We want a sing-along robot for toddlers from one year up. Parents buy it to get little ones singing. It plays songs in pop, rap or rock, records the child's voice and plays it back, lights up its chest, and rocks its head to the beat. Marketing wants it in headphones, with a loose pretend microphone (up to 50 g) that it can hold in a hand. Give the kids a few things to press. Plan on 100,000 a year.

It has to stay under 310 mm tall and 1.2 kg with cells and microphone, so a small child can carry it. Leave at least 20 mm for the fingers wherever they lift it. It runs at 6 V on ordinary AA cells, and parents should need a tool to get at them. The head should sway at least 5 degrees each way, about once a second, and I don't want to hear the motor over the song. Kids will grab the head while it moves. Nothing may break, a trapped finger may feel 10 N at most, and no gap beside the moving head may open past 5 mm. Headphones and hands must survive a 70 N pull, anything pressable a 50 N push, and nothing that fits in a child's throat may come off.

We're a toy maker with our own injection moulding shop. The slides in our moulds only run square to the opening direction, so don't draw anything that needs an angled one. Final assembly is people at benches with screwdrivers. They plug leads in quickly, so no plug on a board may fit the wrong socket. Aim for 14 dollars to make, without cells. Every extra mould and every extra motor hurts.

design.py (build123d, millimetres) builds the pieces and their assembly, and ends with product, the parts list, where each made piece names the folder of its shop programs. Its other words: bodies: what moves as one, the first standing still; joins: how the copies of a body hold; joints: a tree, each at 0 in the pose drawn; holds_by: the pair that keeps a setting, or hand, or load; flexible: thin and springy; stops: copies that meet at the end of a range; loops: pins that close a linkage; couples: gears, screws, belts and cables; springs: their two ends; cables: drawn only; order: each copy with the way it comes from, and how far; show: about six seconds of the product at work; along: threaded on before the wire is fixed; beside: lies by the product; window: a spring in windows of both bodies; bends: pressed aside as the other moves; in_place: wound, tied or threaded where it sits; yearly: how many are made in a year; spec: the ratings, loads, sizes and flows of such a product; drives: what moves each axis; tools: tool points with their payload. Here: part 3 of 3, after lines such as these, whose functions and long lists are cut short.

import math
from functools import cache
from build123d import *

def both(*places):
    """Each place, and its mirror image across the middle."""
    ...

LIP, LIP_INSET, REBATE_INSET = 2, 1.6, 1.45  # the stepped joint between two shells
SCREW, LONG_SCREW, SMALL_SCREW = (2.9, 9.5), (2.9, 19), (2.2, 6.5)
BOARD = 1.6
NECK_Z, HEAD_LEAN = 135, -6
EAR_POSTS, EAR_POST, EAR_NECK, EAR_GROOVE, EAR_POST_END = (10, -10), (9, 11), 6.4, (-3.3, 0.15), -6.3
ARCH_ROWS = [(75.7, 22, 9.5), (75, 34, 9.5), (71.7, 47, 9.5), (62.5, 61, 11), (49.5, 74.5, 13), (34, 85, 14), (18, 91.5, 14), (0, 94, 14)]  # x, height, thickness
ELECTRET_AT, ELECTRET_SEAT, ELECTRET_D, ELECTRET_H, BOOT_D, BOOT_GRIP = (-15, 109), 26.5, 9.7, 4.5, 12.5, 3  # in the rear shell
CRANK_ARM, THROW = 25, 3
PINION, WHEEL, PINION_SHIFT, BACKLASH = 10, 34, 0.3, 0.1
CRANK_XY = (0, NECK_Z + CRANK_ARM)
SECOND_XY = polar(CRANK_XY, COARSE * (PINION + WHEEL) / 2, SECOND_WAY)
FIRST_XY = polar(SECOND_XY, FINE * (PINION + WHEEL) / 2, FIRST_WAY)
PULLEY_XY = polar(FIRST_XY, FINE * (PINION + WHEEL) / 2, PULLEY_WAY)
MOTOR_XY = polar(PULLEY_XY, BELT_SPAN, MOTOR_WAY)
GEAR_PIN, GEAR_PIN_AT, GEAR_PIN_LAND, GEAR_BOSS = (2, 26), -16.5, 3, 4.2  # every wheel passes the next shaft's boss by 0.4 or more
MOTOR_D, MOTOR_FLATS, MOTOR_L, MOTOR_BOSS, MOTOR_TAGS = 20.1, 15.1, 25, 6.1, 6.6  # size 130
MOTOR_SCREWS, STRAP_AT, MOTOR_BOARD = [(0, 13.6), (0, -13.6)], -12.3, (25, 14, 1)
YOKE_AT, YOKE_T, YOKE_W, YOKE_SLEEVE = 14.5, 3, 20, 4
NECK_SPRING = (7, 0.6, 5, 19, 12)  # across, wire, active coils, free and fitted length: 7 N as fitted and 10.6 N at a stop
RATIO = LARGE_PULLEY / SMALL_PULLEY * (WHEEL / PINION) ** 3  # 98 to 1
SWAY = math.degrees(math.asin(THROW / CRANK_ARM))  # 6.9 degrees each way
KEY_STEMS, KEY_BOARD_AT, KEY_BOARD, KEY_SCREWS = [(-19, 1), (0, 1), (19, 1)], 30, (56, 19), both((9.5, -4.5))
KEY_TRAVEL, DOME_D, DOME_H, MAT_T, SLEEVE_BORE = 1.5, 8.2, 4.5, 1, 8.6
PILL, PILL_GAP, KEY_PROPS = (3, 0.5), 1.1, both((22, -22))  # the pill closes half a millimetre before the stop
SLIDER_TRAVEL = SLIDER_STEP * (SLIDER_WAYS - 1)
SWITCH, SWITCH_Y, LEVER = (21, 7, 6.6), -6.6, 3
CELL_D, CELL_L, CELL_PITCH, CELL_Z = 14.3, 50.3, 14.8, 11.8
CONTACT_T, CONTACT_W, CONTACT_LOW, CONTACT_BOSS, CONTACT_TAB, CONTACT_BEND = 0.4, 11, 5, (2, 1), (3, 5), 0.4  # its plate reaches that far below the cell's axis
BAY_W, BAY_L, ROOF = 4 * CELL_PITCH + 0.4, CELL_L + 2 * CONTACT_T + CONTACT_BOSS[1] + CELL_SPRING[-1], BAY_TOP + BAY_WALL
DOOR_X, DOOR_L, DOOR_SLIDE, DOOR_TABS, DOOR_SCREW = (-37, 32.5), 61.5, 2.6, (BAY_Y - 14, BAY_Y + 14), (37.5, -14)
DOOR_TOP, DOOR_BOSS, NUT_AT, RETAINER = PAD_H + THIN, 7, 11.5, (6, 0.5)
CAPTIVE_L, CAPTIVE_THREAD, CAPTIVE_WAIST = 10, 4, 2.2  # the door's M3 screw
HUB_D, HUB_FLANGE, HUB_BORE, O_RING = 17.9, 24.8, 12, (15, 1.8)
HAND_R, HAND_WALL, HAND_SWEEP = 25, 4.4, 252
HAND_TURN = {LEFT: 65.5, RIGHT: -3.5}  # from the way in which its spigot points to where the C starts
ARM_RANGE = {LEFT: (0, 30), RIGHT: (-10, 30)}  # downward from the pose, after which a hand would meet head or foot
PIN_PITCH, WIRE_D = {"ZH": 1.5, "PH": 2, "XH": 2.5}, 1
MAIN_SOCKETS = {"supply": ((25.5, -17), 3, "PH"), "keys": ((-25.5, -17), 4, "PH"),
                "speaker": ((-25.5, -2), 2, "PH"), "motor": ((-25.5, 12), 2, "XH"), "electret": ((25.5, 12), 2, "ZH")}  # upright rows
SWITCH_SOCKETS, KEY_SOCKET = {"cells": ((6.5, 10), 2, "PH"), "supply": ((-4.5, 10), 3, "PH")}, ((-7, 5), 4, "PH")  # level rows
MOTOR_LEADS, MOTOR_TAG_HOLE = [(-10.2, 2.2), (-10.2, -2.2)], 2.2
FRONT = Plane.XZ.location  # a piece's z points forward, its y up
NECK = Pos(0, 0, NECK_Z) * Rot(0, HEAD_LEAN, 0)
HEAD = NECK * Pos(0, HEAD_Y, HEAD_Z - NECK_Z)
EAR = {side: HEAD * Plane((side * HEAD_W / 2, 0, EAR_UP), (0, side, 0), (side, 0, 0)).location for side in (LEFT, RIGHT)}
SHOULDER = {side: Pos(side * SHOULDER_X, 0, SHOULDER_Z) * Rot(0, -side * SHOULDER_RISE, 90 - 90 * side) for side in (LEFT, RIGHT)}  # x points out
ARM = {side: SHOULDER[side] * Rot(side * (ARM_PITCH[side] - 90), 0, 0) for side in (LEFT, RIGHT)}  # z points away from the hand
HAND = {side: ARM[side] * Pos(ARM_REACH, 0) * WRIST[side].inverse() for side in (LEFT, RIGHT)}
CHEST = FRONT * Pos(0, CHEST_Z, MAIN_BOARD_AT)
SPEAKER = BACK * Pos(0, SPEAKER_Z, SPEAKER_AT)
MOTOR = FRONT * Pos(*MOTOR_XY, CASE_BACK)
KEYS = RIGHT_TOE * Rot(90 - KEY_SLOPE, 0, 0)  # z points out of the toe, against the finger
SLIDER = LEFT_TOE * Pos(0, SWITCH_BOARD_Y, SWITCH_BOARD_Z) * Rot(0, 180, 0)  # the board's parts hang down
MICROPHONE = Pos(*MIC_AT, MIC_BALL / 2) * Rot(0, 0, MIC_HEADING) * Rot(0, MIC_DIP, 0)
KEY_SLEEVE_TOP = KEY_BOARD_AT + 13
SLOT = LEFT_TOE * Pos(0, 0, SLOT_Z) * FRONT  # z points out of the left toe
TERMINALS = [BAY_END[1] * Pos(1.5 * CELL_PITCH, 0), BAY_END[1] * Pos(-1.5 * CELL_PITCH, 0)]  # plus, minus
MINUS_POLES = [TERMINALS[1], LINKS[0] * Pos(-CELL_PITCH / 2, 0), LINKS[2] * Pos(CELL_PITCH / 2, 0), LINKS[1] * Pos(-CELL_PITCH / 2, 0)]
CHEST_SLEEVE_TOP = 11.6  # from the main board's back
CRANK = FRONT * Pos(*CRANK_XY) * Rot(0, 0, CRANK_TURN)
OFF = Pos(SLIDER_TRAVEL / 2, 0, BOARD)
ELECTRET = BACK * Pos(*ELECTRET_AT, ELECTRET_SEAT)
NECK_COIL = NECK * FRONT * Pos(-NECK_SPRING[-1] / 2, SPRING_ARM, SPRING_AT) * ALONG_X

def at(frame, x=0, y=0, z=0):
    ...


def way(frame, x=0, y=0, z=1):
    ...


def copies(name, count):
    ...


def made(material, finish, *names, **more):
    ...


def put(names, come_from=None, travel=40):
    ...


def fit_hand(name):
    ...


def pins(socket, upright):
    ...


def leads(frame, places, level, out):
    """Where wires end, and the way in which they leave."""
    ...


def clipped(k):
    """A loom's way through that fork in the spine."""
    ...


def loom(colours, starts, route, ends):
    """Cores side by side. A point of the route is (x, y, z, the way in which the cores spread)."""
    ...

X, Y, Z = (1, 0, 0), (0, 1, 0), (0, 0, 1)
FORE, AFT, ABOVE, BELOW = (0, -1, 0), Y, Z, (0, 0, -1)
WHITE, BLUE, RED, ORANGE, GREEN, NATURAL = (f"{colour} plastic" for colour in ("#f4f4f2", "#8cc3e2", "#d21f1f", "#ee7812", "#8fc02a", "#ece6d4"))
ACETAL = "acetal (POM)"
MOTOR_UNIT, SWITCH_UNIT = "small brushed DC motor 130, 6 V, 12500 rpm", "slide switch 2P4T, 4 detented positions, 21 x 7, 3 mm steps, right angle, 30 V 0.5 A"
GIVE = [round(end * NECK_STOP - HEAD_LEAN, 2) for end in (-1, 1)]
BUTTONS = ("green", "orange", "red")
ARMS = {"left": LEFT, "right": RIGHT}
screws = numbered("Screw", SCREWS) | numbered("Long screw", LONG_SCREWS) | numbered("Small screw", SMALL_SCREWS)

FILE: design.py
main = {use: leads(CHEST, pins(socket, True), 0, -1) for use, socket in MAIN_SOCKETS.items()}
toe = {use: leads(SLIDER, pins(socket, False), BOARD, 1) for use, socket in SWITCH_SOCKETS.items()}
terminals = [(at(place, 0, ROOF - CELL_Z + CONTACT_T + WIRE_D / 2, CONTACT_TAB[1]), way(place)) for place in TERMINALS]
sprung = dict(zip(("End contact-2", "Link contact-1", "Link contact-3", "Link contact-2"), copies("Cell spring", 4)))  # each cell's minus contact
pills = {"Key mat-1": copies("Carbon pill", 4)[:3], "Chest dome-1": ["Carbon pill-4"]}

product = {
    "name": "Sing-along toddler robot",
    "yearly": 100000,
    "pieces": {
        **made("ABS", WHITE, "Foot shell", "Sole", "Battery door", "Key holder", "Spine front", "Spine back", "Torso front", "Torso back", "Reflector", "Speaker clamp",
               "Gear case front", "Gear case back", "Motor strap", "Head front", "Head back"),
        **made("ABS", BLUE, "Face panel", "Left hand", "Right hand"),
        **made(ACETAL, BLUE, "Arm"),
        **made("ABS", RED, "Arch half", "Left ear cup", "Right ear cup", "Red button", "Slider knob"),
        **made("ABS", ORANGE, "Orange button", "Microphone half"),
        **made("ABS", GREEN, "Green button"),
        **made("PC", "#e03a30 plastic", "Chest lens"),
        **made(ACETAL, NATURAL, "Motor pulley", "Pulley pinion", "First gear", "Second gear", "Crank", "Yoke"),
        **made("silicone", "grey rubber", "Key mat", "Chest dome"),
        **made("rubber", "black rubber", "Electret boot"),
        **made("TPE", "black rubber", "Pad"),
        **made("foam", "black rubber", "Speaker gasket"),
        **made("steel DC01", "nickel", "Link contact", "End contact", set=True),
        **made("cold-heading steel C10C", "zinc steel", "Neck pin"),
        **made("spring steel", "steel", "Neck spring"),
        **made("spring steel", "nickel", "Cell spring"),
        **made("FR4", "green plastic", "Main board", "Key board", "Motor board"),

        **made("FR4", "black plastic", "Switch board"),
        "Motor": {"bought": MOTOR_UNIT, "material": "steel", "finish": "zinc steel", "grams": 16.6},
        "Motor shaft": {"bought": MOTOR_UNIT, "material": "steel", "finish": "steel", "grams": 0.27},
        "Belt": {"bought": "round drive belt 1.2 mm, endless, 86 long", "material": "rubber", "finish": "black rubber", "grams": 0.12},  # stretched 11%
        "Speaker": {"bought": "paper-cone speaker, 50 mm, 8 ohm, 0.5 W", "material": "steel", "finish": "zinc steel", "grams": 36.7},
        "Electret": {"bought": "electret microphone, 9.7 mm, -44 dB, 3 V", "material": "aluminium", "finish": "aluminium", "grams": 0.6},
        "Slide switch": {"bought": SWITCH_UNIT, "material": "steel", "finish": "black plastic", "grams": 1.8},
        "Switch lever": {"bought": SWITCH_UNIT, "material": ACETAL, "finish": "black plastic", "grams": 0.1},
        "Cell": {"bought": "CELL AA"},
        "Carbon pill": {"bought": "conductive carbon pill for keypads, {} x {}".format(*PILL), "material": "silicone", "finish": "black rubber", "grams": 0.004},
        "Friction ring": {"bought": "ORING {}x{}".format(*O_RING)},
        "Gear pin": {"bought": "ISO2338 {}x{}".format(*GEAR_PIN)},
        "Screw": {"bought": "TAPPING {}x{}".format(*SCREW)},
        "Long screw": {"bought": "TAPPING {}x{}".format(*LONG_SCREW)},
        "Small screw": {"bought": "TAPPING {}x{}".format(*SMALL_SCREW)},
        "Door screw": {"bought": f"captive pan head screw M3x{CAPTIVE_L}, waisted", "material": "steel", "finish": "zinc steel", "grams": 0.75,
                       "threads": [{"male": True, "d": 3, "pitch": 0.5, "from": [0, 0, CAPTIVE_THREAD - CAPTIVE_L], "to": [0, 0, -CAPTIVE_L]}]},
        "Retaining washer": {"bought": "nylon retaining washer for M3, {} x {}".format(*RETAINER), "material": "PA6", "finish": NATURAL, "grams": 0.01, "flexible": True},
        "Door nut": {"bought": "ISO4032 M3"}},
    "bodies": {
        "frame": ["Foot shell-1"],
        "head": ["Head front-1", "Head back-1", "Face panel-1", "Neck spring-1", *copies("Arch half", 2), "Left ear cup-1", "Right ear cup-1", *screws["head"], *screws["face"]],
        "yoke": ["Yoke-1"], "crank": ["Crank-1"],
        "second gear": ["Second gear-1"], "first gear": ["First gear-1"], "pulley": ["Pulley pinion-1"], "rotor": ["Motor shaft-1", "Motor pulley-1"],
        **{f"{name} arm": [f"Arm-{k}", f"{name.title()} hand-1", f"Friction ring-{k}", *screws[f"{name} wrist"]] for k, name in enumerate(ARMS, 1)},
        **{f"{colour} button": [f"{colour.title()} button-1"] for colour in BUTTONS},
        "lens": ["Chest lens-1"],
        "slider": ["Slider knob-1", "Switch lever-1"]},
    "joins": [
        ["Arch half-1", "Arch half-2", "weld"], ["Microphone half-1", "Microphone half-2", "weld"],  # ultrasonic; the energy directors are drawn as moulded, 0.3 into what they melt on
        ["Motor pulley-1", "Motor shaft-1", "press"], ["Slider knob-1", "Switch lever-1", "press"],
        ["Electret boot-1", "Torso back-1", "press"], ["Electret-1", "Electret boot-1", "press"],
        ["Motor board-1", "Motor-1", "solder"], ["Slide switch-1", "Switch board-1", "solder"],
        *[[spring, plate, "solder"] for plate, spring in sprung.items()],
        *[[mat, pill, "overmould"] for mat, inserts in pills.items() for pill in inserts],
        ["Door nut-1", "Sole-1", "glue"]],
    "joints": [
        {"name": "crank", "type": "hinge", "on": "frame", "moves": "crank", "at": at(FRONT, *CRANK_XY), "axis": FORE},
        # The crank sets the neck's range. Against the spring, the head can be forced from there to either of its stops.
        {"name": "neck", "type": "hinge", "on": "frame", "moves": "yoke", "at": at(NECK), "axis": AFT, "range": [round(-SWAY - HEAD_LEAN, 2), round(SWAY - HEAD_LEAN, 2)]},
        {"name": "neck give", "type": "hinge", "on": "yoke", "moves": "head", "at": at(NECK), "axis": AFT, "range": GIVE},
        *[{"name": body, "type": "hinge", "on": "frame", "moves": body, "at": at(FRONT, *place), "axis": FORE}
          for body, place in (("second gear", SECOND_XY), ("first gear", FIRST_XY), ("pulley", PULLEY_XY), ("rotor", MOTOR_XY))],
        *[{"name": f"{name} shoulder", "type": "hinge", "on": "frame", "moves": f"{name} arm", "at": at(SHOULDER[side]), "axis": way(SHOULDER[side], side, 0, 0),
           "range": list(ARM_RANGE[side]), "holds_by": [f"Friction ring-{k}", "Torso front-1"]} for k, (name, side) in enumerate(ARMS.items(), 1)],
        *[{"name": f"{colour} button", "type": "slide", "on": "frame", "moves": f"{colour} button", "at": at(KEYS, *place, KEY_SLEEVE_TOP), "axis": way(KEYS, z=-1), "range": [0, KEY_TRAVEL]}
          for colour, place in zip(BUTTONS, KEY_STEMS)],
        {"name": "chest button", "type": "slide", "on": "frame", "moves": "lens", "at": at(CHEST, z=CHEST_SLEEVE_TOP), "axis": AFT, "range": [0, KEY_TRAVEL]},
        {"name": "slider", "type": "slide", "on": "frame", "moves": "slider", "at": at(SLIDER * OFF, 0, SWITCH_Y, SWITCH[2] / 2), "axis": way(SLIDER, -1, 0, 0), "range": [0, SLIDER_TRAVEL],
         "holds_by": ["Switch lever-1", "Slide switch-1"]}],
    "stops": [
        *[{"joint": "neck give", "at": end, "between": ["Head front-1", "Torso front-1"]} for end in GIVE],
        *[{"joint": f"{name} shoulder", "at": end, "between": [f"Arm-{k}", "Torso back-1"]} for k, (name, side) in enumerate(ARMS.items(), 1) for end in ARM_RANGE[side]],
        *[{"joint": f"{colour} button", "at": end, "between": [f"{colour.title()} button-1", stop]} for colour in BUTTONS for end, stop in ((0, "Foot shell-1"), (KEY_TRAVEL, "Key holder-1"))],
        *[{"joint": "chest button", "at": end, "between": ["Chest lens-1", stop]} for end, stop in ((0, "Torso front-1"), (KEY_TRAVEL, "Reflector-1"))],
        *[{"joint": "slider", "at": end, "between": ["Switch lever-1", "Slide switch-1"]} for end in (0, SLIDER_TRAVEL)]],
    "loops": [{"between": ["yoke", "crank"], "type": "slot", "at": at(CRANK, THROW, 0, YOKE_AT + YOKE_T / 2), "axis": FORE, "along": way(NECK)}],
    "couples": [
        {"follows": "second gear", "drive": "crank", "ratio": -WHEEL / PINION, "between": ["Second gear-1", "Crank-1"]},
        {"follows": "first gear", "drive": "second gear", "ratio": -WHEEL / PINION, "between": ["First gear-1", "Second gear-1"]},
        {"follows": "pulley", "drive": "first gear", "ratio": -WHEEL / PINION, "between": ["Pulley pinion-1", "First gear-1"]},
        {"follows": "rotor", "drive": "pulley", "between": ["Motor pulley-1", "Pulley pinion-1"], "belt": "Belt-1"}],
    "springs": [{"copy": "Neck spring-1", "from": ["yoke", at(NECK_COIL)], "to": ["head", at(NECK_COIL, z=NECK_SPRING[-1])], "window": True}],
    "bends": [*[["Key mat-1", f"{colour.title()} button-1"] for colour in BUTTONS], ["Chest dome-1", "Chest lens-1"]],
    # 1 mN m at 6000 rpm, set by pulsing the motor, through 98 to 1 at 62%. The peak is half of what would stall the motor; a held head asks for 0.035.
    "drives": [{"joint": "crank", "by": ["Motor-1", "Motor shaft-1"], "rated": 0.06, "peak": 0.1, "speed": round(6000 * 6 / RATIO), "brake": False}],
    "tools": [{"on": f"{name.title()} hand-1", "at": at(HAND[side], z=34), "payload_kg": 0.05} for name, side in ARMS.items()],  # the microphone: its handle drops through a raised C, and its ball lies on the rim
    # Rails: 6 V from four AA cells, 3.6 V when they are spent; 0.6 A in play and 1.2 A as the motor starts; through a 1.1 A resettable fuse and two MOSFETs back to back,
    #        which block reversed cells and are the only stop. The slider's first pole carries just their gate's 0.6 mA.
    #        3.3 V, 30 mA, always on, for controller and flash. 3.3 V, 0.35 A, from a second regulator, for amplifier, LEDs, electret and style divider;
    #        the controller cuts it after a minute's silence, and the toy sleeps on 12 uA until a button is pressed.
    # Motor: on the 6 V rail, low-side MOSFET with a flyback diode, 0.35 A, by the motor pair, behind a 0.5 A resettable fuse. Speaker: class D bridge, by the speaker pair.
    # Electret: filtered bias and op-amp into the controller's converter, by its own pair. Both pairs have a loop, so they are plugged in with the rear shell held aside.
    # Toe buttons: three inputs, by the four-core loom. Music style: the slider's second pole, by the third core of the supply loom.
    "cables": [
        *loom(("red",), terminals[:1], [(23, 10, 23, X), (38, 8, 25, X), (45, -6, 23, X), (43, -24, 20, X), (39, -34, 12, X), (39.5, -41, 8.5, X), (41.5, -45.5, 12, X)], toe["cells"][:1]),
        *loom(("black",), terminals[1:], [(-20, 8, 22.6, X), (0, 3, 22.6, X), (24, 1, 22.6, X), (38, -3, 23, X), (40, -22, 20, X), (36.5, -34, 12, X), (37.5, -42, 8.5, X), (39.5, -46, 12, X)], toe["cells"][1:]),
        *loom(("red", "black", "yellow"), toe["supply"], [(51, -42.5, 12, X), (50, -37.5, 8.5, X), (48, -32, 13, X), (45, -29, 23, X), (32, -24, 26, X), (8, -10, 24.4, X), (3, -1, 30, X),
                                                         *clipped(0), (4, 2.5, 59, X), (11, 3.5, 67, Z), (19, 3.5, 67, Z), (25, -1, 63, Z)], main["supply"]),
        *loom(("black", "green", "orange", "red"), leads(KEYS, pins(KEY_SOCKET, False), KEY_BOARD_AT - BOARD, -1),
              [(-42, -22, 13, X), (-39.5, -13, 17, X), (-33, -9, 24, Y), (-16, -9, 24, Y), (-5, -7, 24.6, X), (-3, -1, 30, X), *clipped(1), (-4, 2.5, 59, X), (-11, 3.5, 67, Z), (-19, 3.5, 67, Z), (-25, -1, 63, Z)], main["keys"]),
        *loom(("white", "white"), main["speaker"], [(-26, -5, 76, Z), (-33, -3, 72, Y), (-41, -1, 64, Y), (-42, 3, 55, Y), (-37, 9, 52, Y), (-32, 13, 58, X), (-33, 10, 68, X), (-27, 9, 75, Z), (-19, 11, 74.5, Z)],
              leads(SPEAKER, [(16, -2.5), (16, 2.5)], -9.3, -1)),
        *loom(("red", "blue"), main["motor"], [(-25, -1.5, 89, Z), (-19, 3.5, 86, Z), (-11, 3.5, 90, X), *clipped(2), (-9, 3.5, 122, X), (-14, 3.5, 128.5, Y), (-21, 4.5, 129, Y), (-28, 14, 133, X),
                                               (-35, 38, 152, X), (-37, 47, 166, X)], leads(MOTOR, MOTOR_LEADS[::-1], -MOTOR_L - MOTOR_BOARD[2], -1)),
        *loom(("white", "black"), main["electret"], [(26, -4, 89, Z), (31, 1, 82, Y), (37, 3, 66, Y), (36, 9, 56, Y), (30, 13, 62, X), (27, 9, 84, X), (24, 9, 102, X), (20, 13.5, 108, Z)],
              leads(ELECTRET, both((1.3, 0)), -ELECTRET_H - 1.2, -1))],
    # The looms are pressed into the spine's forks before its halves close, and are plugged in as each shell goes on. No lead enters the head's shells.
    "order": [
        {"group": "motor", "steps": [put(["Motor", "Motor shaft"]), put("Motor board", AFT, 10)]},
        {"group": "gear case", "steps": [
            put("Gear case back"), put(copies("Gear pin", 4), FORE), put("@motor", AFT), put("Motor strap", AFT), put(screws["motor"], AFT),
            put("Motor pulley", FORE), put("Pulley pinion", FORE), {"put": ["Belt-1"], "in_place": "wound"}, put("First gear", FORE), put("Second gear", FORE), put("Crank", FORE),
            put("Gear case front", FORE), put(screws["gear case"], FORE)]},
        {"group": "dome", "steps": [put("Chest dome"), put(pills["Chest dome-1"], AFT, 10)]},
        {"group": "mat", "steps": [put("Key mat"), put(pills["Key mat-1"], way(KEYS, z=-1), 10)]},
        {"group": "main board", "steps": [put("Reflector"), put("@dome", AFT), put("Main board", AFT), put(screws["reflector"], AFT)]},
        {"group": "chest", "steps": [put("Torso front"), put("Chest lens", AFT), put("@main board", AFT), put(screws["main board"], AFT)]},
        {"group": "back", "steps": [put("Torso back"), put("Speaker gasket", FORE), put("Speaker", FORE), put("Speaker clamp", FORE), put(screws["speaker"], FORE),
                                    put("Electret boot", FORE), put("Electret", FORE)]},
        *[{"group": f"{name} arm", "steps": [put(f"Arm-{k}"), put(f"Friction ring-{k}", way(ARM[side], 1, 0, 0))]} for k, (name, side) in enumerate(ARMS.items(), 1)],
        {"group": "switch", "steps": [put("Switch board"), put(["Slide switch", "Switch lever"], BELOW, 15), put("Slider knob", way(SLOT), 15)]},
        {"group": "keys", "steps": [put("Key holder"), put("@mat", way(KEYS, z=-1)), put("Key board", way(KEYS, z=-1)), put(screws["key board"], way(KEYS, z=-1))]},
        {"group": "feet", "steps": [
            put("Foot shell"), {"put": ["Red button-1"], "path": [way(KEYS, z=-7), way(KEYS, -8, 0, 0), [0, 0, -60]]},
            *[{"put": [name], "path": [way(KEYS, z=-7), [0, 0, -60]]} for name in ("Orange button-1", "Green button-1")],
            put("@keys", way(KEYS, z=-1), 80), put(screws["key holder"], BELOW),
            {"put": ["@switch"], "path": [way(SLOT, z=-8), [0, 0, -40]]}, put(screws["switch board"], BELOW)]},
        *[{"group": f"minus {k}", "steps": [put(plate), put(spring, way(pole), 10)]} for k, ((plate, spring), pole) in enumerate(zip(sprung.items(), MINUS_POLES), 1)],
        {"group": "sole", "steps": [put("Sole"), put("Door nut", ABOVE), put("End contact-1", BELOW), *[put(f"@minus {k}", BELOW) for k in (1, 2, 3, 4)], put(copies("Pad", 4), ABOVE, 20)]},
        {"group": "door", "steps": [put("Battery door"), put("Retaining washer", ABOVE, 10)]},
        {"group": "headphones", "steps": [put("Arch half-1"), put("Arch half-2", AFT), *[put(f"{name.title()} ear cup", way(EAR[side])) for name, side in ARMS.items()]]},
        {"group": "brow", "steps": [
            put("Head front"), put("Face panel", FORE), put(screws["face"], AFT), put("Neck spring", AFT), put("Yoke", AFT),
            {"put": ["@headphones"], "path": [[0, EAR_POST[0] / 2 + LIP + 0.3, 0], way(NECK, z=110)]}]},
        {"group": "microphone", "steps": [put("Microphone half-2"), put("Microphone half-1", way(MICROPHONE))]},
        put("Spine front"), put("@gear case", AFT, 60), put("Neck pin", AFT, 60), put("Spine back", AFT, 50), put(screws["spine"], AFT),
        put("@chest", FORE),
        *[put(f"@{name} arm", AFT) for name in ARMS],
        put("@back", AFT), put(screws["torso"] + screws["waist"], AFT, 60),
        *fit_hand("left"),
        put("@feet", BELOW), put(screws["spine foot"], BELOW), put("@sole", BELOW), put(screws["sole"], BELOW),
        {"put": ["@brow"], "path": [[0, -18, 0], way(NECK, z=110)]}, put("Head back", AFT, 70), put(screws["head"], AFT, 80),
        *fit_hand("right"),
        put(copies("Cell", 4), BELOW), {"put": ["@door"], "path": [[DOOR_SLIDE, 0, 0], [0, 0, -20]]}, put("Door screw", BELOW, 20),
        put("@microphone", ABOVE, 60)],
    # Only the head is driven: a child works the slider and the buttons and swings the arms.
    "show": [
        {"move": {"slider": SLIDER_TRAVEL}, "seconds": 0.6},
        {"move": {"red button": KEY_TRAVEL}, "seconds": 0.2}, {"move": {"red button": 0}, "light": True, "seconds": 0.2},
        {"move": {"crank": 720, "left shoulder": 25, "right shoulder": 18}, "seconds": 2, "steady": True},
        {"move": {"chest button": KEY_TRAVEL, "green button": KEY_TRAVEL}, "seconds": 0.2}, {"move": {"chest button": 0, "green button": 0, "orange button": KEY_TRAVEL}, "seconds": 0.2},
        {"move": {"crank": 1440, "left shoulder": 5, "right shoulder": -8, "orange button": 0}, "seconds": 2, "steady": True},
        {"move": {"slider": 0, "left shoulder": 0, "right shoulder": 0}, "seconds": 0.6}],
    "beside": copies("Microphone half", 2),
    "spec": {"grams": 1010, "volts": 6,
             "loads": [*[{"on": f"Arch half-{k}", "newtons": 35, "way": ABOVE, "at": at(HEAD, 0, y, ARCH_ROWS[-1][1] - 6)} for k, y in ((1, -5), (2, 5))],  # a toy's pull test of 70 N
                       *[{"on": "Arch half-1", "newtons": 70, "way": push, "at": at(HEAD, 0, -5, ARCH_ROWS[-1][1])} for push in (AFT, X)],
                       *[{"on": f"{name.title()} hand-1", "newtons": 70, "way": BELOW, "at": at(HAND[side] * Rot(0, 0, HAND_TURN[side] - side * 150), HAND_R, 0, 5)} for name, side in ARMS.items()],
                       *[{"joint": f"{name} button", "newtons": 50} for name in ("chest", *BUTTONS)]]}}  # a toddler's hardest push
